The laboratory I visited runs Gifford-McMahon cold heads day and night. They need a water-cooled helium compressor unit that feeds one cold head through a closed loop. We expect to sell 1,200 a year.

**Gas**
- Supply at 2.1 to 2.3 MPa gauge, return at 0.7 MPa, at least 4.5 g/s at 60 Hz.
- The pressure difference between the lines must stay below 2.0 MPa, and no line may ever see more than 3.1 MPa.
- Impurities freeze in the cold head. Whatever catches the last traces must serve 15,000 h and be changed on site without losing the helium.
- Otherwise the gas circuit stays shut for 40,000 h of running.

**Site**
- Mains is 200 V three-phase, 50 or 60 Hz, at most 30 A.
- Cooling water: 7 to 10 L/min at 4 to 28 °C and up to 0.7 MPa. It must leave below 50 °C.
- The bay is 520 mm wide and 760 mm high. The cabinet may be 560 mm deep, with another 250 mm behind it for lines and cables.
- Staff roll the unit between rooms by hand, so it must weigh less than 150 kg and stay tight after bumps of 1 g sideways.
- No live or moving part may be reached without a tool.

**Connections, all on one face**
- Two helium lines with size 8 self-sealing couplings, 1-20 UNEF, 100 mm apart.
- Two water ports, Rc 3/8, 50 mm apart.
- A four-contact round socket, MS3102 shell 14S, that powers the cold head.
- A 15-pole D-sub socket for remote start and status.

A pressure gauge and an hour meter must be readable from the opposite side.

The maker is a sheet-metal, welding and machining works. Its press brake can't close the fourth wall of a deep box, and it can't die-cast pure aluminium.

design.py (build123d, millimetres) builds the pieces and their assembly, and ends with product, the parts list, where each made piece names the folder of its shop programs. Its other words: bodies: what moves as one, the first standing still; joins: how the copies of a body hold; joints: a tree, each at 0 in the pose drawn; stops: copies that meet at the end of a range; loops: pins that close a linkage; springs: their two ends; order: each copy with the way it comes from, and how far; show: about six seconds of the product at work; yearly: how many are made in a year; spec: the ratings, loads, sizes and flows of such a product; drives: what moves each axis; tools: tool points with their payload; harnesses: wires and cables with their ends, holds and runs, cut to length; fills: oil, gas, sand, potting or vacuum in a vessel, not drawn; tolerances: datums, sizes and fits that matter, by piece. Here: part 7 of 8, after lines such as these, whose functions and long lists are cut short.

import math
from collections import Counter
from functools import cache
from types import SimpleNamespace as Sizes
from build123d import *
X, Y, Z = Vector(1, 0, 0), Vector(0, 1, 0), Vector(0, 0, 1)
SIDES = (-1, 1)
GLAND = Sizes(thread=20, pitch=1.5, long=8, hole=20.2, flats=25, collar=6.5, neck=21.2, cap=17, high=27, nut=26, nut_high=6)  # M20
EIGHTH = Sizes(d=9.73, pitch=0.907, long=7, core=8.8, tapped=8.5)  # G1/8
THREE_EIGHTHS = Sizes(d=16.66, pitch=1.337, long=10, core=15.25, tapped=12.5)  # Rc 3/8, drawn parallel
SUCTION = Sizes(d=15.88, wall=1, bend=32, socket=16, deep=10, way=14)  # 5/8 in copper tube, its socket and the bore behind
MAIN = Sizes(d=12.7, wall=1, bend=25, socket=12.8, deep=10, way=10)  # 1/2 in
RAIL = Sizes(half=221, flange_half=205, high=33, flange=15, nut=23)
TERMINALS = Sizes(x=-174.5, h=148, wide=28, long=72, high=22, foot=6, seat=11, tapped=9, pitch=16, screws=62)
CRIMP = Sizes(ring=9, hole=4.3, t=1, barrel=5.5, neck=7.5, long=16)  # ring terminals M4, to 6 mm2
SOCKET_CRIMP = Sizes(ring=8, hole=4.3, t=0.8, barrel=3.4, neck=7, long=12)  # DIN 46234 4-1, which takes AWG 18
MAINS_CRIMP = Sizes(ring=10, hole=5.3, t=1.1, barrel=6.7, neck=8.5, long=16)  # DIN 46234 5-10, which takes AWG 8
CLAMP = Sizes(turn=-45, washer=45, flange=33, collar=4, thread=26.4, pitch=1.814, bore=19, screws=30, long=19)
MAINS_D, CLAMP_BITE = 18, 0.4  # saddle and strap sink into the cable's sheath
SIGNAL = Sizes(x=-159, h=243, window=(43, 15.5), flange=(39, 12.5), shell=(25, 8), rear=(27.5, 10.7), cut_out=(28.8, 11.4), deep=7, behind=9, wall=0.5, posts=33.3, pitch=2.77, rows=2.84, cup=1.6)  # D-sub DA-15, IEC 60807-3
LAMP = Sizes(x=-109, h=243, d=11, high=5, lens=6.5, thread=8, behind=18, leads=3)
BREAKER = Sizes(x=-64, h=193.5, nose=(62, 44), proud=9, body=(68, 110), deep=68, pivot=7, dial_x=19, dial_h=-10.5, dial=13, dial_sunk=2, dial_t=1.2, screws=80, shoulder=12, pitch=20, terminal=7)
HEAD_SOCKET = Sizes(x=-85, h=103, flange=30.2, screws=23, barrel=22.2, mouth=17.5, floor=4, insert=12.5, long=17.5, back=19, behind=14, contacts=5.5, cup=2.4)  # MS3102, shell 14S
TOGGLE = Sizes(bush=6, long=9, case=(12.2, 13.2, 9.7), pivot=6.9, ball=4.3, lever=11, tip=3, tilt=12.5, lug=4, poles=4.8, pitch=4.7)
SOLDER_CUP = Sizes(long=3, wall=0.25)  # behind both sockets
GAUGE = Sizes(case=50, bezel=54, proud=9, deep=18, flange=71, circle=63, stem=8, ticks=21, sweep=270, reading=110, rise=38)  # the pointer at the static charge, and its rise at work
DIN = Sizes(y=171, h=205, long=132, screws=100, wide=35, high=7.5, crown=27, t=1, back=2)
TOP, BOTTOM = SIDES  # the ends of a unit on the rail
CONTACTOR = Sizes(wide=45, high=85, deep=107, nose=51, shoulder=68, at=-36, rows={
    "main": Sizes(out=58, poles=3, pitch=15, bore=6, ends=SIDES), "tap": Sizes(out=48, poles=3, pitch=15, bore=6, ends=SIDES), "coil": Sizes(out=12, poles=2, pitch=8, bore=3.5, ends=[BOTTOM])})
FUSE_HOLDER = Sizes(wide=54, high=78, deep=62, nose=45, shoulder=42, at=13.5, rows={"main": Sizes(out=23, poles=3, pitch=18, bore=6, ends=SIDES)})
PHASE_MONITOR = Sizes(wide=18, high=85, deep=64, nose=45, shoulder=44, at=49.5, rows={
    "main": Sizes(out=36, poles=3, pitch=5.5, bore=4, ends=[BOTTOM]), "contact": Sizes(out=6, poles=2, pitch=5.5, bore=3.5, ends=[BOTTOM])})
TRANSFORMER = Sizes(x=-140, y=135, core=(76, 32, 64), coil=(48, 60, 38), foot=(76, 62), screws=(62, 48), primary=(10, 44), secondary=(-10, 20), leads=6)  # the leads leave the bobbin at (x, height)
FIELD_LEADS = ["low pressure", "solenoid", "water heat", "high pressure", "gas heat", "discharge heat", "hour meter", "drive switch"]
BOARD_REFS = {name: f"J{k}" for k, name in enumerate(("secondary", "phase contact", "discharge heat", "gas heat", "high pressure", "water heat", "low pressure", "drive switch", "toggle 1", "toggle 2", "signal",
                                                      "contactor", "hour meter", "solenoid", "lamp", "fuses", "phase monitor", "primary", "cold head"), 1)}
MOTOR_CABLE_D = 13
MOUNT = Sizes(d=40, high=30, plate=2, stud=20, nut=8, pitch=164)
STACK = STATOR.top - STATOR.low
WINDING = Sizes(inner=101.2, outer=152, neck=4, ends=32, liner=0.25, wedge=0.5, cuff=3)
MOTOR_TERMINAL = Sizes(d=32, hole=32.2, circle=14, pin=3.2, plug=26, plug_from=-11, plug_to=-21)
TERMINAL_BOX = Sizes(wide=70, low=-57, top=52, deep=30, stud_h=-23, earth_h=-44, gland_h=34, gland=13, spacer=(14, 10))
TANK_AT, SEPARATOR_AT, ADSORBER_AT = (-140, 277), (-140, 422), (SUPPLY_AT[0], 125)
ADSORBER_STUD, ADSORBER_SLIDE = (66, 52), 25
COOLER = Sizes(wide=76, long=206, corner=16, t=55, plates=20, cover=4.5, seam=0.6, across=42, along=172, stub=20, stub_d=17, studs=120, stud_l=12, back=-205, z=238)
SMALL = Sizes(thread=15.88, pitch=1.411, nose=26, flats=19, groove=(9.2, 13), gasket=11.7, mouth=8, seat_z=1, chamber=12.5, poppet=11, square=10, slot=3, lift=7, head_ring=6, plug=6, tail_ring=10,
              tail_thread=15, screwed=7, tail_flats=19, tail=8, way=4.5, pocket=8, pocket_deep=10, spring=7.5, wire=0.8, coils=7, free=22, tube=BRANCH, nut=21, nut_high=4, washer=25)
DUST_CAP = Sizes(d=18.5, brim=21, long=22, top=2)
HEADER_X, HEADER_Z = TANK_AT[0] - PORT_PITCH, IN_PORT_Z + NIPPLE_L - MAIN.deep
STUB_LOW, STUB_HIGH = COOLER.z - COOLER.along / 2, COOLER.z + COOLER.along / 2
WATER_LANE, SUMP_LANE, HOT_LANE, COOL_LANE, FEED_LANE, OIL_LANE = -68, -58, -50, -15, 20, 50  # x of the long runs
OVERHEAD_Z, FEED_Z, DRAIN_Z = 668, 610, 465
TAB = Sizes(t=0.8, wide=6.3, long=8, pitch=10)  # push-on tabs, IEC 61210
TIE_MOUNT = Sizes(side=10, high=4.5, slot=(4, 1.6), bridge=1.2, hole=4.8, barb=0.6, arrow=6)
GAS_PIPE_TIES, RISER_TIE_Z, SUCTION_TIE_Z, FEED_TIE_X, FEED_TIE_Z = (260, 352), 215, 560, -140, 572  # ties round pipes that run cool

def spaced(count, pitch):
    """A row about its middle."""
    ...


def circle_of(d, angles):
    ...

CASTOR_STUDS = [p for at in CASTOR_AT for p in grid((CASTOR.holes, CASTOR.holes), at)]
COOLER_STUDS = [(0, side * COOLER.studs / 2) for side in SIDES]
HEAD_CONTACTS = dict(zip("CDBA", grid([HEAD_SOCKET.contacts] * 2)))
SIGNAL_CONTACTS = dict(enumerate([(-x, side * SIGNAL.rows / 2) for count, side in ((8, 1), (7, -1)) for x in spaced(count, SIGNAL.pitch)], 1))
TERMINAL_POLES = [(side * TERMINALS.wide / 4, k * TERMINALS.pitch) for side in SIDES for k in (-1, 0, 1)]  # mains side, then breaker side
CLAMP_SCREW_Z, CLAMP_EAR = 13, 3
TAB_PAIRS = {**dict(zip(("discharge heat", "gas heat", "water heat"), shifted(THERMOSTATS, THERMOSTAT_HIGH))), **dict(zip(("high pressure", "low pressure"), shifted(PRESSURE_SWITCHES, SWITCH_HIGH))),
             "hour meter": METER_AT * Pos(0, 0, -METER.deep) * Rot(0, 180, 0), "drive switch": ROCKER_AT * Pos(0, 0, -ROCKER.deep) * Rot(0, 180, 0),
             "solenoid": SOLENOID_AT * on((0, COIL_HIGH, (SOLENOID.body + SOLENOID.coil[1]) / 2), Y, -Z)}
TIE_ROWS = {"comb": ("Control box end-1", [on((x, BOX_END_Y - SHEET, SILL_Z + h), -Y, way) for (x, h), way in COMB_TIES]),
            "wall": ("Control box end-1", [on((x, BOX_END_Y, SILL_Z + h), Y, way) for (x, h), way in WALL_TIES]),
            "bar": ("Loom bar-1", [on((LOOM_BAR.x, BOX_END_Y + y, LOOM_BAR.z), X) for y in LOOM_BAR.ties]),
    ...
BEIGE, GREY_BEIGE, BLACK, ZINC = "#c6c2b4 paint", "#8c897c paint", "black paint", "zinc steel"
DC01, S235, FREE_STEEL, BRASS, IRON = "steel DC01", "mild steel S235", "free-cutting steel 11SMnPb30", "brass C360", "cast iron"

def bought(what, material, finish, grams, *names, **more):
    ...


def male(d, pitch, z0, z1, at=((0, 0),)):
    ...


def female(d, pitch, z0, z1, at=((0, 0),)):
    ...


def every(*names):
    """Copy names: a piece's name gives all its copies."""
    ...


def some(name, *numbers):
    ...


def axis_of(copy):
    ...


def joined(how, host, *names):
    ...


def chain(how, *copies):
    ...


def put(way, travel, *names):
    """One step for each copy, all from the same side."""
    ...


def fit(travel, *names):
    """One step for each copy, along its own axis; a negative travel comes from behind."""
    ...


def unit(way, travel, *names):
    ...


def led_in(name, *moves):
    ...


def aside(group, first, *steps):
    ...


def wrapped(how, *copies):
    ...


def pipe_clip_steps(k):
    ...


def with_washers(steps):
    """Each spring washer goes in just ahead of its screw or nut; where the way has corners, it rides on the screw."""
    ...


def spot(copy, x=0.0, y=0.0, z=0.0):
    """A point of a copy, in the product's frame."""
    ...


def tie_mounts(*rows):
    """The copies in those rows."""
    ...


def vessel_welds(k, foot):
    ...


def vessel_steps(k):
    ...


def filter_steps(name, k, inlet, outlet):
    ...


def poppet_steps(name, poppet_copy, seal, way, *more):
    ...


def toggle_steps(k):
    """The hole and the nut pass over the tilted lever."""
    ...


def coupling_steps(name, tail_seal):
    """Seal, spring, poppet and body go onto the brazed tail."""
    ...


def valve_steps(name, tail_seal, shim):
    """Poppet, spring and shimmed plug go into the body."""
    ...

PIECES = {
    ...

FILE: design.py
    **bought("twin-wheel castor 60 without hood, plate 42 x 42 x 3, 50 kg", "zinc steel", ZINC, 75, "Castor plate"),
    **bought("twin-wheel castor 60 without hood, plate 42 x 42 x 3, 50 kg", "PA6", "black plastic", 70, "Castor body"),
    **bought("twin-wheel castor 60 without hood, plate 42 x 42 x 3, 50 kg", "PA6", "dark grey plastic", 28, "Castor wheel"),
    **bought("rubber buffer mount 40 x 30 M8, stud 20 mm and tapped hole", "zinc steel", ZINC, 27, "Mount lower plate", threads=male(8, 1.25, 0, -MOUNT.stud)),
    **bought("rubber buffer mount 40 x 30 M8, stud 20 mm and tapped hole", "rubber, 60 shore a", "black", 37.4, "Mount rubber"),
    **bought("rubber buffer mount 40 x 30 M8, stud 20 mm and tapped hole", "zinc steel", ZINC, 22.5, "Mount upper plate", threads=female(8, 1.25, MOUNT.high, MOUNT.high - MOUNT.nut)),
    **bought("cylindrical roller bearing NU2208 E, clearance C4, 40 x 80 x 23, 81.5 kN", "bearing steel 100Cr6", "ground steel", 205, "Main bearing outer ring"),
    **bought("cylindrical roller bearing NU2208 E, clearance C4, 40 x 80 x 23, 81.5 kN", "bearing steel 100Cr6", "ground steel", 285, "Main bearing inner ring"),
    **bought("wrapped composite bush 30 x 34 x 30", "mild steel strip with sintered bronze and PTFE lining", "tin-plated steel", 45, "Crank pin bush"),
    **bought("wrapped composite bush 25 x 28 x 20", "mild steel strip with sintered bronze and PTFE lining", "tin-plated steel", 19, "Foot bush"),
    **bought("rubber isolating grommet 36 x 20, bore 16, for a 26 mm hole in 2 mm sheet", "rubber, 60 shore a", "black rubber", 17, "Stay grommet", flexible=True),
    **bought("serrated hex flange locking bolt M8 x 35, class 8.8, zinc plated, DIN 6921", "steel, class 8.8", ZINC, 22, "Stay bolt", threads=male(8, 1.25, -13, -35)),
    **bought("hermetic motor terminal, 3 pins, 40 A, weld-in cup", S235, "steel", 60, "Motor terminal"),
    **bought("cluster block plug for a 3-pin hermetic terminal, 40 A", "PBT-GF30 V0", "white plastic", 9, "Winding plug", "Motor plug"),
    **bought("parallel key DIN6885 A 6 x 6 x 14, steel C45", "steel C45", "steel", 3.6, "Weight key"),
    **bought("filter strainer basket 96 x 35, 60 mesh", "stainless steel 304", "stainless", 45, "Sump strainer"),
    **bought("glass fibre coalescing filter felt, wound", "glass fibre felt", "white felt", 130, "Separator fibre"),
    **bought("glass fibre filter felt pad, 15 thick", "glass fibre felt", "white felt", 30, "Adsorber pad"),
    **bought("activated charcoal filter granules, 2.5 L", "charcoal", "black", 1300, "Charcoal bed"),
    **bought("filter strainer thimble 22 x 40, 100 mesh", "stainless steel 304", "stainless", 6, "Filter strainer"),
    **bought("brazed plate heat exchanger 76 x 206, 20 plates, 1/2 in solder stubs, two welded studs M6 x 12, 30 bar", "stainless steel 316", "stainless", 1700, "Plate cooler",
             threads=male(6, 1, -1.5, -COOLER.stud_l, COOLER_STUDS)),
    **bought("water quick coupler plug, R 3/8", "brass", "nickel", 55, "Water plug", threads=male(THREE_EIGHTHS.d, THREE_EIGHTHS.pitch, 0, -THREE_EIGHTHS.long)),
    **bought("water quick coupler socket, R 3/8", "brass", "nickel", 130, "Water socket", threads=male(THREE_EIGHTHS.d, THREE_EIGHTHS.pitch, 0, -THREE_EIGHTHS.long)),
    **bought("copper solder coupling 1/2 in", "copper", "copper", 9, "Pipe sleeve"),
    **bought("refrigerant solenoid valve 2/2, normally open, 1/4 in solder tails, 45 bar", "brass", "brass", 150, "Solenoid valve"),
    **bought("refrigerant solenoid valve 2/2, normally open, 1/4 in solder tails, 45 bar", "stainless steel 430", "stainless", 13, "Solenoid plunger"),
    **bought("push-on solenoid coil 24 V DC 10 W, with 6.3 tabs", "PA6-GF30", "black plastic", 150, "Solenoid coil"),
    **bought("pressure switch G1/8, opens above 2.55 MPa", "brass", "brass", 60, "High pressure switch", threads=male(EIGHTH.d, EIGHTH.pitch, 0, -EIGHTH.long)),
    **bought("pressure switch G1/8, opens below 0.15 MPa", "brass", "brass", 60, "Low pressure switch", threads=male(EIGHTH.d, EIGHTH.pitch, 0, -EIGHTH.long)),
    **bought("snap disc thermostat with fixed flange, opens at 110 C, 10 A", "phenolic", "black plastic", 6, "Discharge thermostat"),
    **bought("snap disc thermostat with fixed flange, opens at 60 C, 10 A", "phenolic", "black plastic", 6, "Cooler thermostat"),
    **bought("threaded protective cap 5/8-18", "LDPE", "#f07428 plastic", 3, "Dust cap", threads=female(SMALL.thread, SMALL.pitch, 0, DUST_CAP.top - DUST_CAP.long + 1)),
    **bought("motor circuit breaker and main switch, 3-pole, overload release 24 to 32 A", "PA6-GF30 V0", "#e4e4e2 plastic", 580, "Main breaker",
             threads=female(4, 0.7, -BREAKER.deep, 10 - BREAKER.deep, [(0, side * BREAKER.screws / 2) for side in SIDES])),
    **bought("motor circuit breaker and main switch, 3-pole, overload release 24 to 32 A", "PA6", "black plastic", 8, "Main switch handle"),
    **bought("motor circuit breaker and main switch, 3-pole, overload release 24 to 32 A", "PA6", "#7a2a26 plastic", 0.2, "Short circuit dial"),
    **bought("motor circuit breaker and main switch, 3-pole, overload release 24 to 32 A", "PA6", "#d8a826 plastic", 0.2, "Overload dial"),
    **bought("contactor 3-pole, size S0, 38 A AC-3 (11 kW at 230 V), coil 24 V DC, two-chamber box terminals", "PA6-GF30 V0", "light grey plastic", 580, "Contactor"),
    **bought("rail fuse holder, 3-pole, class G", "PA6-GF30 V0", "dark grey plastic", 150, "Fuse holder"),
    **bought("cartridge fuse 5 A, class G", "melamine", "white plastic", 7, "Fuse"),
    **bought("phase sequence monitor relay, 3 x 200 V", "PA6-GF30 V0", "light grey plastic", 80, "Phase monitor"),
    **bought("rail end stop clip, 35 mm", "PA6", "grey plastic", 6, "Rail end stop"),
    **bought("top-hat rail 35 x 7.5, 132 long", "zinc steel", ZINC, 45, "DIN rail"),
    **bought("control transformer 200 V to 18 V, 50 VA, with thermal fuse and leads", "electrical steel", "dark grey paint", 1250, "Transformer"),
    **bought("barrier terminal block, 3-pole, M5 screws, to 10 mm2, 600 V 50 A", "bakelite", "black plastic", 80, "Terminal block", threads=female(5, 0.8, TERMINALS.seat, TERMINALS.seat - TERMINALS.tapped, TERMINAL_POLES)),
    **bought("earth ring terminal 6 mm2, M4", "copper", "tin", 2, "Earth lug"),
    **bought("earth ring terminal 1 mm2 (AWG 18), M4", "copper", "tin", 0.8, "Socket earth lug"),
    **bought("earth ring terminal 10 mm2 (AWG 8), M5", "copper", "tin", 3, "Mains earth lug"),
    **bought("circular socket MS3102, shell 14S, 3 contacts and earth, square flange, solder cups, 250 V 13 A", "aluminium", "#2c2e28 paint", 24, "Cold head socket"),
    **bought("circular socket MS3102, shell 14S, 3 contacts and earth, square flange, solder cups, 250 V 13 A", "phenolic", "#7d5a4e plastic", 6, "Cold head insert"),
    **bought("D-sub socket, 15-pole, solder cups", "steel", "brass", 7, "Signal socket"),
    **bought("D-sub socket, 15-pole, solder cups", "PBT-GF30 V0", "black plastic", 2, "Signal insert"),
    **bought("D-sub jack post M3", "brass", "nickel", 1, "Jack post", threads=male(3, 0.5, 0, -5)),
    **bought("panel indicator lamp 8 mm, LED, 24 V DC, clear lens, with leads", "PC", "black plastic", 4, "Valve lamp", threads=male(LAMP.thread, 0.75, 0, -16)),
    **bought("panel indicator lamp 8 mm, LED, 24 V DC, clear lens, with leads", "PC", "clear", 0.3, "Lamp lens"),
    **bought("miniature toggle switch, 2-pole changeover, bush M6 with loose nut, 3 A 250 V", "brass", "nickel", 4.4, "Toggle switch", threads=male(TOGGLE.bush, 0.75, 0.5, TOGGLE.long)),
    **bought("miniature toggle switch, 2-pole changeover, bush M6 with loose nut, 3 A 250 V", "brass", "chrome", 0.9, "Toggle lever"),
    **bought("snap-in rocker switch 38 x 17, 2-pole, 10 A", "PA6", "black plastic", 12, "Drive switch"),
    **bought("snap-in rocker switch 38 x 17, 2-pole, 10 A", "PA6", "black plastic", 2, "Drive rocker"),
    **bought("snap-in hour meter 48 x 26, 24 V DC 0.5 W", "ABS", "#d6d3c4 plastic", 45, "Hour meter"),
    **bought("panel pressure gauge 50, 0 to 4 MPa, back entry G1/8", S235, BLACK, 120, "Gauge case",
             threads=male(EIGHTH.d, EIGHTH.pitch, -GAUGE.deep - GAUGE.stem, -GAUGE.deep - GAUGE.stem - EIGHTH.long)),
    **bought("panel pressure gauge 50, 0 to 4 MPa, back entry G1/8", "aluminium", "white paint", 3, "Gauge dial"),
    **bought("panel pressure gauge 50, 0 to 4 MPa, back entry G1/8", "aluminium", BLACK, 0.3, "Gauge pointer"),
    **bought("panel pressure gauge 50, 0 to 4 MPa, back entry G1/8", "PC", "clear", 3, "Gauge window"),
    **bought("two-screw cable clamp connector 3/4 in", "zinc", ZINC, 55, "Cable clamp", threads=male(CLAMP.thread, CLAMP.pitch, 0, -11) + [
        {"male": False, "d": 4, "pitch": 0.7, "from": [side * CLAMP.screws / 2, -CLAMP_EAR, CLAMP_SCREW_Z], "to": [side * CLAMP.screws / 2, -CLAMP_EAR - 3, CLAMP_SCREW_Z]} for side in SIDES]),
    **bought("two-screw cable clamp connector 3/4 in", "zinc steel", ZINC, 12, "Cable clamp strap"),
    **bought("conduit reducing washer 1 to 3/4 in", "zinc steel", ZINC, 10, "Clamp washer"),
    **bought("conduit lock nut 3/4 in", "zinc steel", ZINC, 9, "Clamp nut", threads=female(CLAMP.thread, CLAMP.pitch, 0, 4)),
}

JOINS = [
    # frame and panels: spot welds, with stitch welds behind the recess
    *joined("weld", "Base-1", "Deck stiffener", "Left post", "Right post", "Vessel stud", "Riser stand"), *joined("weld", "Instrument plate-1", "Clip bracket", "Capillary bracket", "Capsule stay"), *joined("weld", "Gas plate-1", "Coupling keeper"),
    *joined("weld", "Left post-1", "Rear rail", "Box rail"), *joined("weld", "Right post-1", "Rear rail"), *joined("weld", "Right post-2", "Box rail"),
    *joined("weld", "Rear frame-1", "Reveal"), *joined("weld", "Top cover-1", "Cover strip"), *joined("weld", "Terminal cover-1", "Terminal cover side", "Cover earth stud"),
    *[[f"{nut}-{k + 1}", f"{host}-{k // 4 + 1}", "press"] for nut, host in (("Rail nut", "Rear rail"), ("Strip nut", "Cover strip")) for k in range(8)],
    *[[nut, post, "press"] for nut, post in zip(every("Post nut"), ("Left post-1", "Right post-2", "Right post-1", "Left post-2"))],
    *joined("press", "Base-1", "Base nut", "Castor stud", "Bracket stud"), *joined("press", "Box rail-1", "Box rail nut"), *joined("press", "Instrument plate-1", "Gauge nut"),
    *joined("press", "Right post-2", *some("Post flange nut", 1, 2)), *joined("press", "Left post-2", *some("Post flange nut", 3, 4)), *joined("press", "Clip bracket-1", "Line clip nut-1"), *joined("press", "Capillary bracket-1", "Line clip nut-2"),
    # capsule: arc welds all round; stator, frame, rotor and weight are not pressed but shrunk in hot
    *chain("weld", "Capsule foot-1", "Capsule bottom cap-1", "Capsule shell-1", "Capsule top cap-1"),
    *joined("weld", "Capsule shell-1", "Through boss-2", "Port boss-7", "Small port boss-1", "Motor terminal", "Terminal box stud", "Earth boss", "Oil charge stud", "Outlet baffle", "Frame pin"),
    *joined("weld", "Capsule bottom cap-1", "Sump strainer"), *joined("press", "Motor terminal-1", "Winding plug", "Motor plug"),  # the plugs hold by spring contacts
    *joined("weld", "Capsule top cap-1", "Suction collar", "Injection collar", "Lifting lug", "Stay boss"),
    *joined("weld", "Suction collar-1", "Suction tube"), *joined("weld", "Injection collar-1", "Injection tube"),
    *joined("press", "Capsule shell-1", "Stator core", "Bearing frame", "Foot bearing spider"), *joined("press", "Foot bearing spider-1", "Foot bush"),
    *joined("glue", "Stator core-1", "Slot liner", "Slot wedge"), *joined("glue", "Stator winding-1", "Slot liner"),  # the glue is the winding's varnish
    *joined("press", "Bearing frame-1", "Lower bush", "Main bearing outer ring", "Scroll dowel"),
    *joined("press", "Crankshaft-1", "Rotor core", "Thrust sleeve", "Weight key", "Balance weight", "Main bearing inner ring", "Oil pickup"),
    *joined("glue", "Rotor core-1", "Rotor bar"), *[seam for end_ring in every("Rotor end ring") for seam in joined("solder", end_ring, "Rotor bar")],  # varnished, and silver brazed by induction
    *joined("press", "Orbiting scroll-1", "Crank pin bush"),
    # vessels: arc welds all round
    *vessel_welds(1, "Vessel foot-1"), *vessel_welds(2, "Vessel foot-2"), *vessel_welds(3, "Adsorber foot-1"),
    *joined("weld", "Vessel top head-1", *some("Port boss", 1, 2, 3)),
    *joined("weld", "Vessel top head-2", *some("Port boss", 4, 5), "Small through boss"),
    *joined("weld", "Vessel top head-3", "Through boss-1", "Port boss-6", "Bake out plug"),
    *joined("weld", "Separator core-1", "Port boss-5", "Separator top cap", "Separator bottom cap"), *joined("weld", "Separator screen-1", "Separator top cap", "Separator bottom cap"),
    *joined("weld", "Vessel shell-3", "Adsorber grid"),
    # piping, in the way of the flow: not soft soldered but silver brazed by torch
    *chain("solder", "Gas coupling tail-1", "Pipe nipple-4", "Return tee-1", "Return pipe-1", "Port boss-3"),
    *chain("solder", "Charge coupling tail-1", "Charge pipe-1", "Return tee-1"),
    *chain("solder", "Port boss-2", "Pipe nipple-2", "Filter cap-1", "Filter can-1", "Suction filter cap-1", "Suction pipe-1", "Suction tube-1"),
    *chain("solder", "Port boss-7", "Discharge pipe-1", "Plate cooler-1", "Cooled gas pipe-1", "Pipe sleeve-1", "Separator pipe-1", "Port boss-5"),
    *chain("solder", "Port boss-4", "Pipe nipple-3", "High header-1", "Adsorber feed pipe-1", "Adsorber feed hose-1", "Adsorber feed elbow-1", "Female coupling body-1"),
    *chain("solder", "Gas coupling tail-3", "Adsorber dip tube-1", "Through boss-1"), *joined("solder", "Adsorber grid-1", "Adsorber dip tube"),
    *chain("solder", "Port boss-6", "Supply pipe-1", "Gas coupling tail-2"),
    *chain("solder", "High header-1", "Bypass pipe-2", "Bypass valve body-1", "Bypass pipe-1", "Low header-1", "Pipe nipple-1", "Port boss-1"),
    *chain("solder", "High header-1", "Solenoid valve-1", "Low header-1"),
    *chain("solder", "High header-1", "Gauge line-1", "Gauge nipple-1"),
    *chain("solder", "Through boss-2", "Sump pipe-1", "Pipe sleeve-2", "Hot oil pipe-1", "Plate cooler-2", "Cooled oil pipe-1", "Filter cap-2", "Filter can-2", "Filter cap-3", "Injection pipe-1", "Injection tube-1"),
    *joined("solder", "Separator bottom cap-1", "Oil drain pipe"), *chain("solder", "Small through boss-1", "Oil drain pipe-1", "Drain filter cap-1", "Filter can-3", "Capillary filter cap-1", "Oil capillary-1", "Suction tube-1"),
    *chain("solder", "Charge coupling tail-2", "Oil charge pipe-1", "Small port boss-1"),
    *chain("solder", "Water bracket-1", "Water port-1", "Water in pipe-1", "Plate cooler-1", "Water link pipe-1", "Plate cooler-2", "Water out pipe-1", "Water port-2", "Water bracket-1"),
    *[[saddle, pipe, "solder"] for saddle, pipe in zip(every("Thermostat saddle"), ("Discharge pipe-1", "Cooled gas pipe-1", "Water out pipe-1"))],
    *[[strainer, cap, "press"] for strainer, cap in zip(every("Filter strainer"), ("Filter cap-1", "Filter cap-2", "Drain filter cap-1"))],
    *joined("press", "Solenoid valve-1", "Solenoid coil"),  # the coil holds by its own spring clip
    *[[gasket, gasket.replace("gasket", "body"), "press"] for gasket in every("Gas coupling gasket", "Charge coupling gasket")],  # stretched over their lips by hand
    *[[seal, poppet_copy, "overmould"] for seal, poppet_copy in zip(every("Valve seal"), every("Valve poppet"))],
    # locking compound on the threads; before it cures, the flats of the return and charge couplings are set by the keeper, and the adsorber's by its jig
    *[[body, body.replace("body", "tail"), "glue"] for body in every("Gas coupling body", "Charge coupling body")], *joined("glue", "Female coupling body-1", "Coupling stem"),
    *joined("glue", "Relief valve body-1", "Valve plug-1"), *joined("glue", "Bypass valve body-1", "Valve plug-2"),
    # pipe supports and harness
    *[[liner, pipe, "clamp"] for liner, pipe in zip(every("Pipe clip liner", "Filter clip liner", "Line clip"),
                                                    ("Cooled gas pipe-1", "Cooled gas pipe-1", "Cooled oil pipe-1", "Adsorber feed pipe-1", "Filter can-3", "Gauge line-1", "Oil capillary-1"))],
    *[[nut, host, "press"] for nut, host in zip(every("Clip nut"), ("Pipe stand-1", "Riser stand-1", "Pipe stand-1", "Clip bracket-1", "Clip bracket-1"))],
    *joined("weld", "Control box end-1", "Loom bar"), *[seam for row, (host, _) in TIE_ROWS.items() for seam in joined("snap", host, *tie_mounts(row))],
    # electrics
    *joined("weld", "Control box-1", "Control box end"), *joined("press", "Control box-1", *every("Box nut")[:-1], "Mains earth nut"), *joined("press", "Control box end-1", every("Box nut")[-1], "Board standoff"),
    *joined("press", "Control box-1", "Socket nut", "Terminal block nut", "Transformer nut", *some("Lid nut", 3, 4)), *joined("press", "Control box end-1", *some("Lid nut", 1, 2)),
    *joined("press", "Control box lid-1", "Hatch nut"), *joined("press", "Breaker bracket-1", "Breaker bracket nut"),
    *joined("press", "DIN rail-1", "DIN rail nut"), *joined("clamp", "DIN rail-1", "Rail end stop"),
    *joined("press", "Fuse holder-1", "Fuse"), *joined("press", "Valve lamp-1", "Lamp lens"), *joined("snap", "Instrument plate-1", "Hour meter", "Drive switch"),  # the fuses lie in spring clips
]

ORDER = with_washers([
    # frame
    {"put": ["Base-1"]}, *unit(Z, 20, "Castor stud"), *unit(-Z, 20, "Bracket stud"), *fit(10, "Base nut"),
    *put(-Z, 50, "Deck stiffener"), *put(Z, 100, "Vessel stud", "Riser stand", "Left post", "Right post"), *put(-Y, 100, "Rear rail"), *put(X, 100, "Box rail"), *fit(20, "Rail nut", "Post nut", "Post flange nut", "Box rail nut", "Clip nut-2"),
    *[step for k in (1, 2, 3, 4) for step in unit(Z, 100, f"Mount lower plate-{k}", f"Mount rubber-{k}", f"Mount upper plate-{k}")], *fit(18, "Mount nut"),
    *[step for k in (1, 2, 3, 4) for step in unit(-Z, 100, f"Castor plate-{k}", f"Castor body-{k}", *some("Castor wheel", 2 * k - 1, 2 * k))],
    *[step for k, (x, _) in sorted(enumerate(CASTOR_STUDS), key=lambda stud: -abs(stud[1][0]))
      for step in led_in(f"Castor nut-{k + 1}", Z * -7.5, Y * 6 * SIDES[k % 2], X * -x, Z * -100)],
    # coolers with their pipes
    *aside("coolers", "Cooler bracket", put(X, 50, "Plate cooler"), fit(30, "Cooler nut")), *led_in("@coolers", Z * 14, X * 100, Y * 30, Z * 700), *fit(30, *some("Bracket nut", 1, 2)),
    *led_in("Water out pipe", X * 100, Y * -200), *led_in("Water in pipe", X * 20, Y * -200),
    *aside("water ports", "Water bracket", put(-Y, 60, "Water port")), *put(-Y, 100, "@water ports"),
    *[step for nut in some("Bracket nut", 3, 4) for step in led_in(nut, Z * 40, Y * -100)],
    *led_in("Water link pipe", X * 20, Z * 500), *led_in("Thermostat saddle-3", Z * 30, X * 400),
    # storage tank and oil separator
    *aside("tank", "Vessel foot-1", vessel_steps(1), put(Z, 100, "Backing ring-2", "Vessel top head-1", *some("Port boss", 1, 2, 3))), *put(Z, 700, "@tank"),
    *aside("element", "Separator core", put(Z, 30, "Port boss-5"), put(-Z, 250, "Separator top cap", "Separator fibre", "Separator screen", "Separator bottom cap")),
    *aside("separator head", "Vessel top head-2", put(Z, 60, "Port boss-4", "Small through boss"), put(-Z, 350, "@element"), put(Z, 350, "Oil drain pipe")),
    *aside("separator", "Vessel foot-2", vessel_steps(2), put(Z, 350, "Backing ring-4", "@separator head")), *put(Z, 700, "@separator"), *fit(20, *some("Vessel nut", 1, 2, 3, 4)),
    *led_in("Hot oil pipe", X * 50, Z * 50, X * 30, Z * 600), *fit(30, "Pipe sleeve-2"), *led_in("Discharge pipe", X * 80, Z * 600),
    *aside("pipe stand", "Pipe stand", fit(10, *some("Clip nut", 1, 3))), *put(Z, 600, "@pipe stand"), *fit(30, *some("Bracket nut", 5, 6)),
    *[step for pipe in ("Cooled gas pipe", "Cooled oil pipe") for step in led_in(pipe, X * 110, Z * 600)], *fit(30, *some("Thermostat saddle", 1, 2)),
    *pipe_clip_steps(1), *pipe_clip_steps(2), *pipe_clip_steps(3),
    # capsule
    *aside("stator", "Stator core", unit(Z, 140, "Slot liner"), [{"put": ["Stator winding-1"], "in_place": "wound"}], unit(Z, 170, "Slot wedge")),
    *aside("rotor", "Rotor core", unit(Z, 140, "Rotor bar"), fit(30, "Rotor end ring"), put(-Z, 30, "Trim weight", "Trim screw")),
    *aside("shaft", "Crankshaft", put(-Z, 250, "Main bearing inner ring"), fit(10, "Weight key"), put(Z, 80, "Balance weight")),
    *aside("running gear", "Bearing frame", put(Z, 300, "Lower bush", "Main bearing outer ring", "Scroll dowel", "@shaft"), put(-Z, 160, "Thrust sleeve", "@rotor", "Oil pickup")),
    *aside("orbiter", "Orbiting scroll", put(-Z, 50, "Crank pin bush")),
    *aside("suction tube", "Suction tube", put(-Z, 20, "Suction tube seal")), *aside("injection tube", "Injection tube", put(-Z, 20, "Injection tube seal")),
    *aside("sump", "Capsule foot", put(Z, 60, "Capsule bottom cap", "Sump strainer")),
    *aside("foot bearing", "Foot bearing spider", put(-Z, 30, "Foot bush")),
    *aside("shell", "Capsule shell", fit(50, "Through boss-2", "Port boss-7", "Small port boss-1", "Terminal box stud", "Earth boss", "Oil charge stud", "Motor terminal"),
           led_in("Outlet baffle", X * 30, Z * 160)),  # its seats are ground after these welds
    *aside("capsule", "@shell", put(Y, 30, "Oil charge pipe"), fit(30, "Charge coupling tail-2"),
           put(-Z, 250, "@stator"), led_in("Winding plug", Y * -20, Z * 160), led_in("Sump pipe", X * 40, Z * -100),  # brazed outside the shell, with a chill clamped on its inner leg
           put(Z, 420, "@running gear"), put(-Z, 100, "@foot bearing"), fit(30, "Frame pin"), put(Z, 420, "Drive slider", "Oldham ring", "@orbiter", "Fixed scroll", "Scroll screw", "Check valve spring", "Check valve plate"),
           put(Z, 100, "Capsule top cap", "Lifting lug", "Stay boss", "Suction collar", "Injection collar"),
           put(Z, 100, "@suction tube", "@injection tube"),  # welded at the collars' tops, 36 and more from their rings, on chilled mandrels, which hold them off their floors
           put(Z, 100, "Oil orifice"), put(-Z, 100, "@sump"),
           coupling_steps("oil charge valve", "Small tail seal-2"), put(Z, 40, "Oil charge bracket"), fit(16, "Oil charge nut"),
           fit(30, "Charge coupling washer-2", "Charge coupling nut-2", "Charge coupling gasket-2", "Dust cap-2")),
    *led_in("@capsule", X * 12, Z * 150, X * 6, Z * 550), *fit(30, "Mount bolt"),
    # headers, filters and the pipes that go in from above; a water-cooled chill is clamped on the suction or injection tube, at the cap, for each braze on it
    *put(Z, 300, *some("Pipe nipple", 1, 2, 3), "Pipe sleeve-1", "Separator pipe"),
    *aside("headers", "Low header", put(Y, 30, "Bypass pipe-1", "Bypass valve body", "Bypass pipe-2"), unit(Y, 30, "Solenoid valve", "Solenoid plunger"), put(Y, 30, "High header")), *put(Z, 300, "@headers"),
    *filter_steps("drain filter", 3, "Drain filter cap-1", "Capillary filter cap-1"), *put(X, 40, "@drain filter"), *led_in("Oil capillary", X * 6, Z * 300),
    *led_in("Gauge line", Y * -6, Z * 300), *put(Y, 100, "Gauge union", "Gauge nipple"),
    *put(Z, 300, "Return pipe"), *put(-Y, 150, "Return tee", "Pipe nipple-4", "Gas coupling tail-1"), *led_in("Charge pipe", Z * -6, X * 30, Z * 300), *put(-Y, 100, "Charge coupling tail-1"),
    *filter_steps("oil filter", 2, "Filter cap-2", "Filter cap-3"), *put(Z, 300, "@oil filter", "Injection pipe"),
    # adsorber: each, spares too, stands by its foot in a jig while the supply tail is brazed and the hexagon set upright, to 0.5 mm and 1 degree
    *aside("adsorber head", "Vessel top head-3", put(Z, 60, "Through boss-1", "Port boss-6", "Bake out plug", "Supply pipe"), put(-Y, 30, "Gas coupling tail-2")),
    *aside("dip tube", "Adsorber grid-1", put(Z, 50, "Adsorber dip tube")),
    *aside("adsorber", "Adsorber foot", vessel_steps(3), put(Z, 350, "@dip tube", "Adsorber pad-1", "Charcoal bed"),  # the granules are poured round the capped tube and shaken down
           put(Z, 350, "Adsorber pad-2", "Adsorber grid-2", "Backing ring-6", "@adsorber head", "Gas coupling tail-3"), coupling_steps("supply valve", "Gas tail seal-2"),
           fit(60, "Gas tail seal-3", "Inner coupling spring-1"), poppet_steps("inlet poppet", "Gas poppet-3", "Gas poppet seal-3", Z), fit(60, "Gas coupling body-3", *some("Gas coupling gasket", 2, 3))),
    *led_in("@adsorber", Y * ADSORBER_SLIDE, Z * 100, Y * 12, Z * 600), *fit(20, "Adsorber washer", "Vessel nut-5"),
    *aside("sleeve", "Coupling sleeve", put(Z, 30, "Sleeve seal")), *aside("stem", "Coupling stem", put(-Z, 30, "Gas poppet seal-4")),
    *aside("feed", "Adsorber feed pipe", put(-Y, 30, "Adsorber feed hose", "Adsorber feed elbow"),
           put(-Z, 80, "Union nut", "Female coupling body", "Sleeve spring", "@sleeve", "@stem")), *put(Z, 300, "@feed"),
    *filter_steps("suction filter", 1, "Filter cap-1", "Suction filter cap-1"), *put(Z, 300, "@suction filter", "Suction pipe"),
    # seals, springs and sensors, once the brazing is done
    *fit(60, *some("Sealing ring", 1, 2, 3), "Relief valve body", "High pressure switch", "Low pressure switch"), *led_in("Solenoid coil", X * 42, Z * 100, X * -42, Z * 200),

    *valve_steps("relief valve", "Small tail seal-3", "Valve shim-1"), *valve_steps("bypass valve", "Small tail seal-4", "Valve shim-2"),
    *fit(15, "Discharge thermostat", "Cooler thermostat-1", *some("Thermostat screw", 1, 2, 3, 4)),
    *[step for copy in ("Cooler thermostat-2", *some("Thermostat screw", 5, 6)) for step in led_in(copy, Z * 30, X * 135, Y * -250)],
    *fit(12, *tie_mounts("stand")),
    # control box
    *aside("switchgear", "DIN rail", fit(20, "DIN rail nut"), put(Y, 150, "Rail end stop-1", "Contactor", "Fuse holder", "Phase monitor", "Rail end stop-2"), fit(40, "Fuse")),
    *aside("breaker", "Breaker bracket", fit(5, "Breaker bracket nut"), fit(12, *tie_mounts("bracket")), unit(-Y, 50, "Main breaker", "Main switch handle", "Short circuit dial", "Overload dial"), fit(20, "Breaker screw")),
    *aside("control box", "Control box", put(Y, 30, "Control box end", "Loom bar"), fit(20, "Box nut", "Mains earth nut"), fit(5, "Socket nut", "Terminal block nut", "Transformer nut", "Lid nut"), fit(-20, "Board standoff"),
           unit(-Y, 30, "Cold head socket", "Cold head insert"), unit(-Y, 30, "Signal socket", "Signal insert"), unit(-Y, 30, "Valve lamp", "Lamp lens"),
           fit(30, "Socket screw", "Jack post", "Jack post nut", "Lamp nut", "Terminal block", "Terminal block screw"),
           fit(10, "Grommet", "Cable gland-1", "Gland nut-1", *tie_mounts("comb", "wall", "bar", "floor", "side")),
           toggle_steps(1), toggle_steps(2), fit(30, "Control board", "Board screw", "Socket earth lug", "Earth screw-4"),
           put(Z, 250, "Transformer"), fit(8, "Transformer screw"), led_in("@breaker", Y * 30, X * -15, Z * 250), led_in("@switchgear", X * -15, Z * 250), fit(20, "Breaker bracket screw", "DIN rail screw"),
           fit(30, *some("Ring terminal", 4, 5, 6), *some("Terminal screw", 4, 5, 6))),
    *put(-Y, 300, "@control box"), *fit(20, "Box floor screw"),
    # motor cable: the terminal box hangs on it by its slack gland until earth lug and plug are on
    *fit(30, *some("Earth lug", 1, 2), *some("Earth screw", 1, 2), "Motor plug"),
    *aside("terminal box", "Motor terminal box", fit(15, "Cable gland-2", "Gland nut-2")), *put(Y, 45, "Terminal box spacer", "@terminal box", "Terminal box nut"),
    # plates and instruments
    *coupling_steps("return valve", "Gas tail seal-1"), *coupling_steps("charge valve", "Small tail seal-1"), *fit(30, "Gas coupling gasket-1", "Charge coupling gasket-1"),
    *aside("gas plate", "Gas plate", put(Y, 30, "Coupling keeper")),
    *put(-Y, 100, "Electrical plate", "@gas plate", "Plate screw", "Box washer", "Box screw", "Gas coupling washer", "Gas coupling nut", "Charge coupling washer-1", "Charge coupling nut-1", "Dust cap-1"),
    *aside("clip bracket", "Clip bracket", fit(10, *some("Clip nut", 4, 5), "Line clip nut-1")), *aside("capillary bracket", "Capillary bracket", fit(10, "Line clip nut-2")),
    *aside("instrument plate", "Instrument plate", put(-Y, 30, "@clip bracket", "@capillary bracket", "Capsule stay"), fit(5, "Gauge nut")),
    *put(Y, 100, "@instrument plate", "Instrument plate screw", "Hour meter"), *unit(Y, 100, "Drive switch", "Drive rocker"), *fit(40, "Stay grommet", "Stay sleeve", "Stay bolt"),
    *pipe_clip_steps(4), *wrapped("opened", "Filter clip-1", "Filter clip liner-1"), *wrapped("opened", "Line clip-1"), *wrapped("opened", "Line clip-2"), *fit(20, "Clip screw-5", "Line clip screw-1"),
    *led_in("Line clip screw-2", X * 80, Y * -25, X * 150),
    *put(Y, 100, "Gauge gasket"), *unit(Y, 100, "Gauge case", "Gauge dial", "Gauge pointer", "Gauge window"), *fit(30, "Gauge screw"),
    # the control box is shut once the field loom is plugged
    *aside("lid", "Control box lid", fit(5, "Hatch nut")), *led_in("@lid", Y * (RAIL.flange + 1), Z * 250), *fit(7, "Lid screw"), *fit(40, "Fuse hatch", "Hatch screw"),
    # skin
    *aside("top cover", "Top cover", put(-Z, 50, "Cover strip"), fit(20, "Strip nut")), *put(Z, 100, "@top cover"),
    *aside("rear frame", "Rear frame", put(Y, 50, "Reveal")), *put(-Y, 100, "@rear frame"), *put(Y, 100, "Front panel"), *put(-X, 50, "Side panel-1"), *put(X, 50, "Side panel-2"), *fit(30, "Panel screw"),
    # mains cable: the terminal cover hangs on it by its slack clamp until the cores are screwed down, earth first
    *aside("terminal cover", "Terminal cover", put(-X, 30, "Cover earth stud", "Terminal cover side"), fit(15, "Earth lug-4", "Cover earth nut"),
           fit(30, "Clamp washer"), unit(-Y, 30, "Cable clamp", "Cable clamp strap"), fit(120, "Clamp nut", "Cable clamp screw")),
    *fit(30, "Mains earth lug", "Mains earth screw", *some("Ring terminal", 1, 2, 3), *some("Terminal screw", 1, 2, 3), "Earth lug-3", "Earth screw-3"),
    *put(-Y, 150, "@terminal cover", "Terminal cover screw", "Water plug", "Water socket"),
])

# ================================================================ wiring
# Supplies: mains 3 x 200 V, 50 or 60 Hz, 25 A, on AWG 8 to the terminal block and on 6 mm2 through main breaker, contactor and fuse holder; 3 x 200 V behind the 5 A fuses, on AWG 18;
#   control 24 V, 1.2 A, from the transformer's 18 V, rectified and fused at 3.15 A on the board, on AWG 22 and 24.
# Capsule motor: contactor, motor cable, winding leads. Cold head: board relays, cold head lead. Phase monitor and transformer: the board's 200 V bus, a lead each.
# Contactor coil and toggles: switchgear loom. Lamp and signal socket: signal loom. Solenoid coil, hour meter, drive switch, thermostats and pressure switches: field loom. Any trip drops the contactor.
# The feed from terminal block to breaker stays live with the main switch off, and is sleeved throughout. No lead is tied to the discharge or hot oil pipe.
# Earth: the mains core has its own screw on the control box; capsule, terminal cover and the cold head socket's fourth contact have a lead each from the box; the plated frame is screwed to the box, and the panels to the frame on bare seats.
MOTOR_AMPS, FUSED_AMPS, HEAD_AMPS, PRIMARY_AMPS, SECONDARY_AMPS, CHAIN_AMPS, COIL_AMPS, SOLENOID_AMPS, RELAY_AMPS, PILOT_AMPS = 25, 1.3, 1, 0.25, 2.2, 0.35, 0.25, 0.42, 0.1, 0.02
PHASES, EARTH = {1: "red", 2: "white", 3: "black"}, "green-yellow"
MAINS_WIRE, POWER_WIRE, WINDING_WIRE, FUSED_WIRE, CONTROL_WIRE, HOT_WIRE, FINE_WIRE = "AWG8", "6 mm2 flex", "6 mm2 PTFE", "AWG18 600 V", "AWG22", "AWG22 silicone", "AWG24"
FUSED_WIRE_D, CONTROL_WIRE_D, BRAID_T = 2.8, 1.55, 0.4
MAINS_STRIP, MOTOR_STRIP, CAPSULE_STRIP = 17, 16, 10  # where the sheaths end, behind the faces of clamp and glands
BREAKER_ON_BENCH, RAIL_FAST = "Breaker screw-2", "DIN rail screw-2"  # steps of the order; in the box, the breaker's terminal screws face the wall


def way_of(copy, way):
    return spot(copy, *way) - spot(copy)


def board_end(name, **more):
    return {"board": "Control board-1", "ref": BOARD_REFS[name], **more}


def unit_end(copy, by, out, pins, **more):
    """Wire ends on a bought unit; the way out and the pins are in its own frame."""
    places = {str(pin): spot(copy, *at) for pin, at in pins.items()}
    return {"on": copy, "by": by, "at": sum(places.values(), Vector()) / len(places), "out": way_of(copy, out), "pins": places, **more}


def row_of_pins(count, pitch, y, z, x=0):
    return {pin: (x + across, y, z) for pin, across in enumerate(spaced(count, pitch), 1)}


def breaker_end(pole, side):
    return unit_end("Main breaker-1", "ferrule", Y * -side, {1: row_of_pins(3, BREAKER.pitch, -side * BREAKER.body[1] / 2, -BREAKER.deep / 2)[pole]})


def rail_end(copy, size, name, side, pole=None, after=RAIL_FAST):
    """A row of terminals, or one pole of it; pole 1 is the nearest to the board."""
    row = size.rows[name]
    pins = row_of_pins(row.poles, -row.pitch, side * size.high / 2, row.out + DIN.high - DIN.back)
    return unit_end(copy, "ferrule", Y * side, {1: pins[pole]} if pole else pins, after=after)


def cup_end(copy, size, contacts, used):
    return unit_end(copy, "solder", -Z, {pin: (*contacts[pin], -size.behind - SOLDER_CUP.long) for pin in used})


def toggle_end(copy):
    """The middle and the lower lug of one pole."""
    return unit_end(copy, "solder", -Z, {k + 1: (TOGGLE.poles / 2, -k * TOGGLE.pitch, -TOGGLE.case[2] - TOGGLE.lug) for k in (0, 1)})


def bobbin_end(place):
    return unit_end("Transformer-1", "lead", Y, row_of_pins(2, TRANSFORMER.leads, TRANSFORMER.coil[1] / 2, place[1], place[0]))


def tab_end(name, copy):
    """Two insulated flag receptacles."""
    pair = TAB_PAIRS[name]
    return {"on": copy, "by": "flag", "at": (pair * Pos(0, 0, TAB.long / 2)).position, "out": pair.y_axis.direction, "row": pair.x_axis.direction, "pitch": TAB.pitch}


def lug_end(host, lug, size=CRIMP, **more):
    return {"on": host, "drawn": lug, "by": f"ring M{size.hole:.0f}", "at": spot(lug, 0, size.long, size.barrel / 2), "out": way_of(lug, Y), "row": axis_of(lug), **more}


def block_end(k, **more):
    """A bent ring terminal on the terminal block."""
    lug = f"Ring terminal-{k}"
    return {"on": "Terminal block-1", "drawn": lug, "by": "ring M5", "at": spot(lug, 0, MAINS_CRIMP.neck, MAINS_CRIMP.long), "out": axis_of(lug), **more}


def cluster_end(plug, out, z):
    return {"on": "Motor terminal-1", "drawn": plug, "by": "cluster block 3", "at": spot(plug, *(out * MOTOR_TERMINAL.plug / 2 + Z * z)), "out": way_of(plug, out), "row": way_of(plug, out.cross(Z)), "amps": 40, "mm2": 6}


def sheath_end(copy, behind):
    return {"by": "strip", "at": spot(copy, z=-behind), "along": axis_of(copy)}


def gripped(copy, z, **more):
    return {"by": copy, "at": spot(copy, z=z), "along": axis_of(copy), **more}


def bundle_radius(wires, d=CONTROL_WIRE_D, cover=BRAID_T):
    return 0.6 * d * math.sqrt(wires) + cover


def on_mounts(row, *radii):
    """A cable tie on each mount of the row, round a bundle of that radius."""
    return {f"{row} {k}": {"tie": copy, "at": spot(copy, z=TIE_MOUNT.high + radius), "along": way_of(copy, X)} for k, (copy, radius) in enumerate(zip(tie_mounts(row), radii), 1)}


def on_pipe(copy, centre, side, along, tube=MAIN):
    """A cable tie round a pipe and one lead."""
    return {"tie": copy, "at": Vector(centre) + side * (tube.d / 2 + bundle_radius(2)), "along": along}


def covered(cover, *runs):
    return [{"via": via, "cover": cover} for via in runs]


def dressed(*runs):
    return [{"via": via, "dressed": True} for via in runs]


def link(name, pole, amps, after, start, end, long, *corners):
    """One wire between two box terminals, bent by hand to lie under the lid."""
    over = [(x, y, LINK_Z) for x, y, *_ in (start["at"], *corners, end["at"])]
    return {"name": f"{name} L{pole}", "after": after, "ends": {"start": start, "end": end}, "runs": dressed(["start", long, *over, "end"]),
            "wires": [[f"L{pole}_ON", "start.1", "end.1", f"{POWER_WIRE} {PHASES[pole]}", amps]]}


def coiled(first, last, radius, pitch, start, turns, step=45):
    """Points of a clockwise spiral, its centre wandering from first to last."""
    first, last = Vector(first), Vector(last)
    return [first + (last - first) * (angle / 360 / turns) + X.rotate(Axis.Z, start - angle) * (radius - pitch * angle / 360) for angle in range(0, round(360 * turns) + 1, step)]


LINK_Z = 646
MAINS_LONG = 4970  # outside the clamp: a loop up to the top cover, and a coil on it
MAINS_LOOP = [(-140, -130, 488), (-80, -165, 478), (-23, -153, 468), (37, -124, 508), (47, -119, 583), (7, -134, 654), (-73, -135, 699), (-143, -60, 699)]
MAINS_COIL = coiled(first=(-102, 224, 696), last=(75, 167, 696), radius=239, pitch=24, start=225, turns=3.5)
GLAND_GRIP = (GLAND.cap + GLAND.high) / 2
SIGNAL_PINS = {8: ("REMOTE", "orange"), 15: ("DEMAND", "yellow"), 1: ("COMMON", "grey"), 2: ("IS_READY", "violet"), 3: ("IS_TRIPPED", "brown"), 4: ("IS_RUNNING", "pink")}  # in the order of the board's plug
# The field loom's leads: what each serves, its nets by the plug's pins, its wire, colour and current
FIELD = {"discharge heat": ("Discharge thermostat-1", {1: "PHASE_OK", 2: "DISCHARGE_OK"}, HOT_WIRE, "brown", CHAIN_AMPS),
         "gas heat": ("Cooler thermostat-1", {1: "DISCHARGE_OK", 2: "GAS_OK"}, CONTROL_WIRE, "yellow", CHAIN_AMPS),
         "high pressure": ("High pressure switch-1", {1: "GAS_OK", 2: "HIGH_OK"}, CONTROL_WIRE, "violet", CHAIN_AMPS),
         "water heat": ("Cooler thermostat-2", {1: "HIGH_OK", 2: "WATER_OK"}, CONTROL_WIRE, "grey", CHAIN_AMPS),
         "low pressure": ("Low pressure switch-1", {1: "WATER_OK", 2: "READY"}, CONTROL_WIRE, "pink", CHAIN_AMPS),
         "drive switch": ("Drive switch-1", {1: "+24V", 3: "DRIVE"}, CONTROL_WIRE, "orange", RELAY_AMPS),
         "hour meter": ("Hour meter-1", {1: "CONTACTOR", 2: "GND"}, CONTROL_WIRE, "white", PILOT_AMPS),
         "solenoid": ("Solenoid coil-1", {1: "VALVE", 2: "GND"}, HOT_WIRE, "red", SOLENOID_AMPS)}


def lead_wires(name, nets, wire, colour, amps):
    """The two wires from a plug of the board to what it serves; 0 V is blue."""
    return [[net, f"{BOARD_REFS[name]}.{pin}", f"{name}.{k}", f"{wire} {'blue' if net == 'GND' else colour}", amps] for k, (pin, net) in enumerate(nets.items(), 1)]


def board_ends(*names, **more):
    return {BOARD_REFS[name]: board_end(name, **more) for name in names}


HARNESSES = [
    {"name": "Mains cable", "after": "Terminal screw-3",
     "ends": {"site": {"by": "open", "at": MAINS_COIL[-1], "out": Y - X}, "sheath": sheath_end("Cable clamp-1", MAINS_STRIP),
              **{f"L{k}": block_end(4 - k) for k in PHASES}, "earth": lug_end("Control box-1", "Mains earth lug-1", MAINS_CRIMP)},
     "holds": {"clamp": gripped("Cable clamp-1", CLAMP_SCREW_Z, after="Terminal cover screw-4")},
     "runs": [["sheath", MAINS_STRIP + CLAMP_SCREW_Z, "clamp", MAINS_LONG, *MAINS_LOOP, *MAINS_COIL[:-1], "site"], ["sheath", 110, (-144, -31, 522), (-135, 0, 533), "earth"],
              *[{"via": ["sheath", long, f"L{k}"], "cover": f"{PHASES[k]} sleeve"} for k, long in zip(PHASES, (86, 76, 70))]],
     "cables": [{"kind": "4xAWG8 rubber cable", "d": MAINS_D, "from": "site", "to": "sheath",
                 "cores": [*[[f"L{k}_IN", str(k), str(k), colour, MOTOR_AMPS] for k, colour in PHASES.items()], ["PE", "4", "4", "green"]]}],
     "wires": [*[[f"L{k}_IN", f"sheath.{k}", f"L{k}.1", f"{MAINS_WIRE} {colour}", MOTOR_AMPS] for k, colour in PHASES.items()], ["PE", "sheath.4", "earth.1", f"{MAINS_WIRE} green"]]},
    {"name": "Cover earth", "after": "Cover earth nut-1",
     "ends": {"box": lug_end("Control box-1", "Earth lug-3", after="Earth screw-3"), "cover": lug_end("Cover earth stud-1", "Earth lug-4")},
     "runs": [["box", 185, (-185, 4, 567), (-178, -28, 557), (-157, -43, 553), (-137, -28, 555), (-130, -7, 546), "cover"]],
     "wires": [["PE", "box.1", "cover.1", f"{POWER_WIRE} {EARTH}"]]},
    {"name": "Feed", "after": BREAKER_ON_BENCH,
     "ends": {**{f"block {k}": block_end(7 - k, after=f"Terminal screw-{7 - k}") for k in PHASES}, **{f"breaker {k}": breaker_end(k, BOTTOM) for k in PHASES}},
     "holds": {"outside": {"at": spot("Grommet-1", z=12), "along": Y}, "inside": {"at": (-112, 61, 494), "along": X}},
     "runs": [*covered("red sleeve", ["block 1", 89, (-150, -20, 517), "outside"], ["inside", 39, "breaker 1"]),
              *covered("white sleeve", ["block 2", 73, (-150, -18, 509), "outside"], ["inside", 59, "breaker 2"]),
              *covered("sleeve", ["block 3", 62, (-150, -15, 501), "outside", 63, spot("Grommet-1", z=-5), "inside", 82, "breaker 3"])],
     "wires": [[f"L{k}_IN", f"block {k}.1", f"breaker {k}.1", f"{POWER_WIRE} {colour}", MOTOR_AMPS] for k, colour in PHASES.items()]},
    *[link("Contactor link", k, MOTOR_AMPS, BREAKER_ON_BENCH, breaker_end(k, TOP), rail_end("Contactor-1", CONTACTOR, "main", TOP, k), *way) for k, way in zip(PHASES, ((116, (-97, 127)), (97, (-86, 115)), (80,)))],
    *[link("Fuse link", k, FUSED_AMPS, RAIL_FAST, rail_end("Contactor-1", CONTACTOR, "tap", TOP, k), rail_end("Fuse holder-1", FUSE_HOLDER, "main", TOP, k), long) for k, long in zip(PHASES, (77, 74, 72))],
    {"name": "Motor cable", "after": "Motor plug-1",
     "ends": {**{f"T{k}": rail_end("Contactor-1", CONTACTOR, "main", BOTTOM, k, "Motor plug-1") for k in PHASES}, "box earth": lug_end("Control box end-1", "Earth lug-1"),
              "box sheath": sheath_end("Cable gland-1", MOTOR_STRIP), "capsule sheath": sheath_end("Cable gland-2", CAPSULE_STRIP),
              "plug": cluster_end("Motor plug-1", Y, TERMINAL_BOX.gland), "capsule earth": lug_end("Earth boss-1", "Earth lug-2")},
     "holds": {"box gland": gripped("Cable gland-1", GLAND_GRIP), "capsule gland": gripped("Cable gland-2", GLAND_GRIP, after="Terminal box nut-1")},
     "runs": [*[[f"T{k}", long, "box sheath"] for k, long in zip(PHASES, (100, 118, 135))], ["box earth", 95, (-135, 222, 556), (-120, 200, 549), "box sheath"],
              ["box sheath", MOTOR_STRIP + GLAND_GRIP, "box gland", 320, (-55, 335, 548), (-10, 400, 540), (-7, 437, 492), "capsule gland", GLAND_GRIP + CAPSULE_STRIP, "capsule sheath"],
              ["capsule sheath", 38, "plug"], ["capsule sheath", 120, (112, 436, 444), (129, 436, 420), (128, 434, 395), "capsule earth"]],
     "cables": [{"kind": "4x6 heat and oil resistant cable", "d": MOTOR_CABLE_D, "from": "box sheath", "to": "capsule sheath",
                 "cores": [*[[net, str(k), str(k), PHASES[k], MOTOR_AMPS] for k, net in enumerate("UVW", 1)], ["PE", "4", "4", EARTH]]}],
     "wires": [*[[net, start, end, f"{POWER_WIRE} {PHASES[k]}", MOTOR_AMPS] for k, net in enumerate("UVW", 1) for start, end in ((f"T{k}.1", f"box sheath.{k}"), (f"capsule sheath.{k}", f"plug.{k}"))],
               *[["PE", f"{side} sheath.4", f"{side} earth.1", f"{POWER_WIRE} {EARTH}"] for side in ("box", "capsule")]]},
    {"name": "Winding leads", "after": "Winding plug-1",
     "ends": {"winding": unit_end("Stator winding-1", "lead", Z, {k: (*at, STACK + WINDING.ends) for k, at in enumerate(circle_of(134, (15, 20, 25)), 1)}),
              "plug": cluster_end("Winding plug-1", -X, (MOTOR_TERMINAL.plug_from + MOTOR_TERMINAL.plug_to) / 2)},
     "runs": [["winding", 90, (160, 372, 407), (142, 396, 408), "plug"]],
     "wires": [[net, f"winding.{k}", f"plug.{k}", f"{WINDING_WIRE} {PHASES[k]}", MOTOR_AMPS] for k, net in enumerate("UVW", 1)]},
    {"name": "Fused supply", "after": RAIL_FAST,
     "ends": {**board_ends("fuses"), **{f"fuse {k}": rail_end("Fuse holder-1", FUSE_HOLDER, "main", BOTTOM, k) for k in PHASES}},
     "runs": [["J16", 50, (-41, 193, 516), "fuse 1"], ["J16", 48, "fuse 2"], ["J16", 62, "fuse 3"]],
     "wires": [[f"L{k}", f"fuse {k}.1", f"J16.{4 - k}", f"{FUSED_WIRE} {colour}", FUSED_AMPS] for k, colour in PHASES.items()]},
    {"name": "Monitor supply", "after": RAIL_FAST,
     "ends": {**board_ends("phase monitor"), "monitor": rail_end("Phase monitor-1", PHASE_MONITOR, "main", BOTTOM)},
     "runs": [["J17", 65, (-52, 199, 516), "monitor"]],
     "wires": [[f"L{k}", f"J17.{2 * k - 1}", f"monitor.{k}", f"{FUSED_WIRE} {colour}", PILOT_AMPS] for k, colour in PHASES.items()]},
    {"name": "Transformer primary", "after": "Transformer screw-4",
     "ends": {**board_ends("primary"), "primary": bobbin_end(TRANSFORMER.primary)},
     "runs": covered("twisted", ["primary", 110, "J18"]),
     "wires": [[f"L{k}", f"J18.{2 * k - 1}", f"primary.{k}", f"{FUSED_WIRE} {PHASES[k]}", PRIMARY_AMPS] for k in (1, 2)]},
    {"name": "Transformer secondary", "after": "Transformer screw-4",
     "ends": {**board_ends("secondary"), "secondary": bobbin_end(TRANSFORMER.secondary)},
     "runs": covered("twisted", ["secondary", 65, "J1"]),
     "wires": lead_wires("secondary", {1: "AC1", 2: "AC2"}, "AWG18", "yellow", SECONDARY_AMPS)},
    {"name": "Cold head lead", "after": "Earth screw-4",
     "ends": {**board_ends("cold head"), "socket": cup_end("Cold head socket-1", HEAD_SOCKET, HEAD_CONTACTS, "ABCD"), "earth": lug_end("Control box-1", "Socket earth lug-1", SOCKET_CRIMP)},
     "holds": on_mounts("floor", *[bundle_radius(wires, FUSED_WIRE_D, 0) for wires in (3, 4)]),
     "runs": [*covered("ties", ["J19", 115, (-64, 180, 500), "floor 1", 55, "floor 2", 75, "socket"]), ["earth", 65, "floor 2"]],
     "wires": [*[[f"T{k}", f"J19.{4 - k}", f"socket.{pin}", f"{FUSED_WIRE} {PHASES[k]}", HEAD_AMPS] for k, pin in enumerate("ABC", 1)], ["PE", "earth.1", "socket.D", f"{FUSED_WIRE} {EARTH}"]]},
    {"name": "Phase contact lead", "after": RAIL_FAST,
     "ends": {**board_ends("phase contact"), "phase contact": rail_end("Phase monitor-1", PHASE_MONITOR, "contact", BOTTOM)},
     "runs": covered("twisted", ["J2", 95, (-16, 204, 482), (-14, 214, 510), "phase contact"]),
     "wires": lead_wires("phase contact", {1: "PHASE_OK", 3: "+24V"}, CONTROL_WIRE, "orange", CHAIN_AMPS)},
    {"name": "Switchgear loom", "after": "Board screw-4",
     "ends": {**board_ends("toggle 1", "toggle 2", "contactor"), **{f"toggle {k}": toggle_end(f"Toggle switch-{k}") for k in (1, 2)}, "contactor": rail_end("Contactor-1", CONTACTOR, "coil", BOTTOM)},
     "holds": on_mounts("side", *[bundle_radius(wires, cover=0) for wires in (6, 4)]),
     "runs": [*covered("twisted", ["J9", 70, "side 1"], ["J10", 65, "side 1"], ["J12", 55, "side 1"], ["side 1", 90, "contactor"], ["side 2", 70, "toggle 1"], ["side 2", 55, "toggle 2"]), ["side 1", 80, "side 2"]],
     "wires": [*lead_wires("toggle 1", {1: "PHASE_OK", 2: "HEAD_ALONE"}, FINE_WIRE, "violet", RELAY_AMPS), *lead_wires("toggle 2", {1: "DRIVE", 3: "DEMAND"}, FINE_WIRE, "yellow", RELAY_AMPS),
               *lead_wires("contactor", {1: "CONTACTOR", 2: "GND"}, CONTROL_WIRE, "white", COIL_AMPS)]},
    {"name": "Signal loom", "after": RAIL_FAST,
     "ends": {**board_ends("signal"), **board_ends("lamp", fitted_in_place=True), "socket": cup_end("Signal socket-1", SIGNAL, SIGNAL_CONTACTS, SIGNAL_PINS),
              "lamp": unit_end("Valve lamp-1", "lead", -Z, row_of_pins(2, LAMP.leads, 0, -LAMP.behind))},
     "holds": {**on_mounts("bracket", *[bundle_radius(8)] * 2), "fork": {"at": (-123, 178, 520), "along": Y}},
     "runs": [*covered("grey braid", ["socket", 75, "bracket 1", 50, "bracket 2", 110, (-127, 115, 520), "fork"]), ["lamp", 60, "bracket 1"], ["fork", 42, "J11"], ["fork", 46, "J15"]],
     "wires": [*[[net, f"J11.{k}", f"socket.{pin}", f"{CONTROL_WIRE} {colour}", RELAY_AMPS] for k, (pin, (net, colour)) in enumerate(SIGNAL_PINS.items(), 1)],
               *lead_wires("lamp", {1: "VALVE", 2: "GND"}, CONTROL_WIRE, "red", PILOT_AMPS)]},
    {"name": "Field loom", "after": "Drive switch-1",
     "ends": {**board_ends(*FIELD, keyed="wire colour, and the length of each branch"), **{name: tab_end(name, copy) for name, (copy, *_) in FIELD.items()}},
     "holds": {**{name: hold for row, counts in (("comb", (8, 16)), ("bar", (10, 6)), ("wall", (6, 6, 6, 6, 4)), ("stand", (4, 4, 2))) for name, hold in on_mounts(row, *map(bundle_radius, counts)).items()},
               "fork": {"at": spot("Grommet-2", z=10), "along": Y},
               **{f"gas pipe {k}": on_pipe("Cooled gas pipe-1", (COOL_LANE, y, STUB_LOW), Z, Y) for k, y in enumerate(GAS_PIPE_TIES, 1)},
               "gas riser": on_pipe("Cooled gas pipe-1", (COOL_LANE, SEPARATOR_AT[1], RISER_TIE_Z), -X, Z),
               "suction pipe": on_pipe("Suction pipe-1", (*TANK_AT, SUCTION_TIE_Z), Y, -Z, SUCTION),
               "feed riser": on_pipe("Adsorber feed pipe-1", (HEADER_X, SEPARATOR_AT[1], FEED_TIE_Z), X, -Z),
               "feed pipe": on_pipe("Adsorber feed pipe-1", (FEED_TIE_X, SEPARATOR_AT[1], FEED_Z), Z, X)},
     "runs": [*covered("twisted", *[[BOARD_REFS[name], long, f"comb {k // 4 + 1}"] for k, (name, long) in enumerate(zip(FIELD_LEADS, (80, 72, 65, 60, 88, 80, 72, 65)))]),
              *covered("braid",
                       ["comb 1", 45, "comb 2", 110, (-173, 214, 585), (-175, 216, 614), spot("Grommet-2", z=-5), "fork", 36, "bar 1", 80, "bar 2"],
                       ["bar 1", 70, (-181, 310, 602), "low pressure"],
                       ["bar 1", 95, (-160, 302, 604), "suction pipe", 100, "solenoid"],
                       ["bar 2", 85, "feed riser", 85, "high pressure"],
                       ["bar 2", 100, (-160, 420, 642), "hour meter"],
                       ["bar 2", 80, "feed pipe", 70, (-119, 445, 634), "drive switch"],
                       ["fork", 56, "wall 1", 45, "wall 2", 82, "wall 3", 53, "wall 4", 68, "wall 5", 150, "stand 1", 79, "stand 2", 58, "stand 3", 115, (-35, 141, 187), "water heat"],
                       ["wall 4", 80, "discharge heat"],
                       ["stand 2", 100, "gas pipe 1", 92, "gas pipe 2", 105, "gas riser", 85, "gas heat"])],
     "wires": [wire for name, (_, *lead) in FIELD.items() for wire in lead_wires(name, *lead)]},
]


def fitted(d, z, size, at=(0, 0), **more):
    """A round seat along z."""
    return {"at": [*at, z], "d": d, "size": size, **more}


def level(radius, z, place):
    """A face across z."""
    return {"at": [0, radius, z], "place": place}


def drawing(*features, **more):
    return {"general": "ISO 2768-mK", "features": list(features), **more}
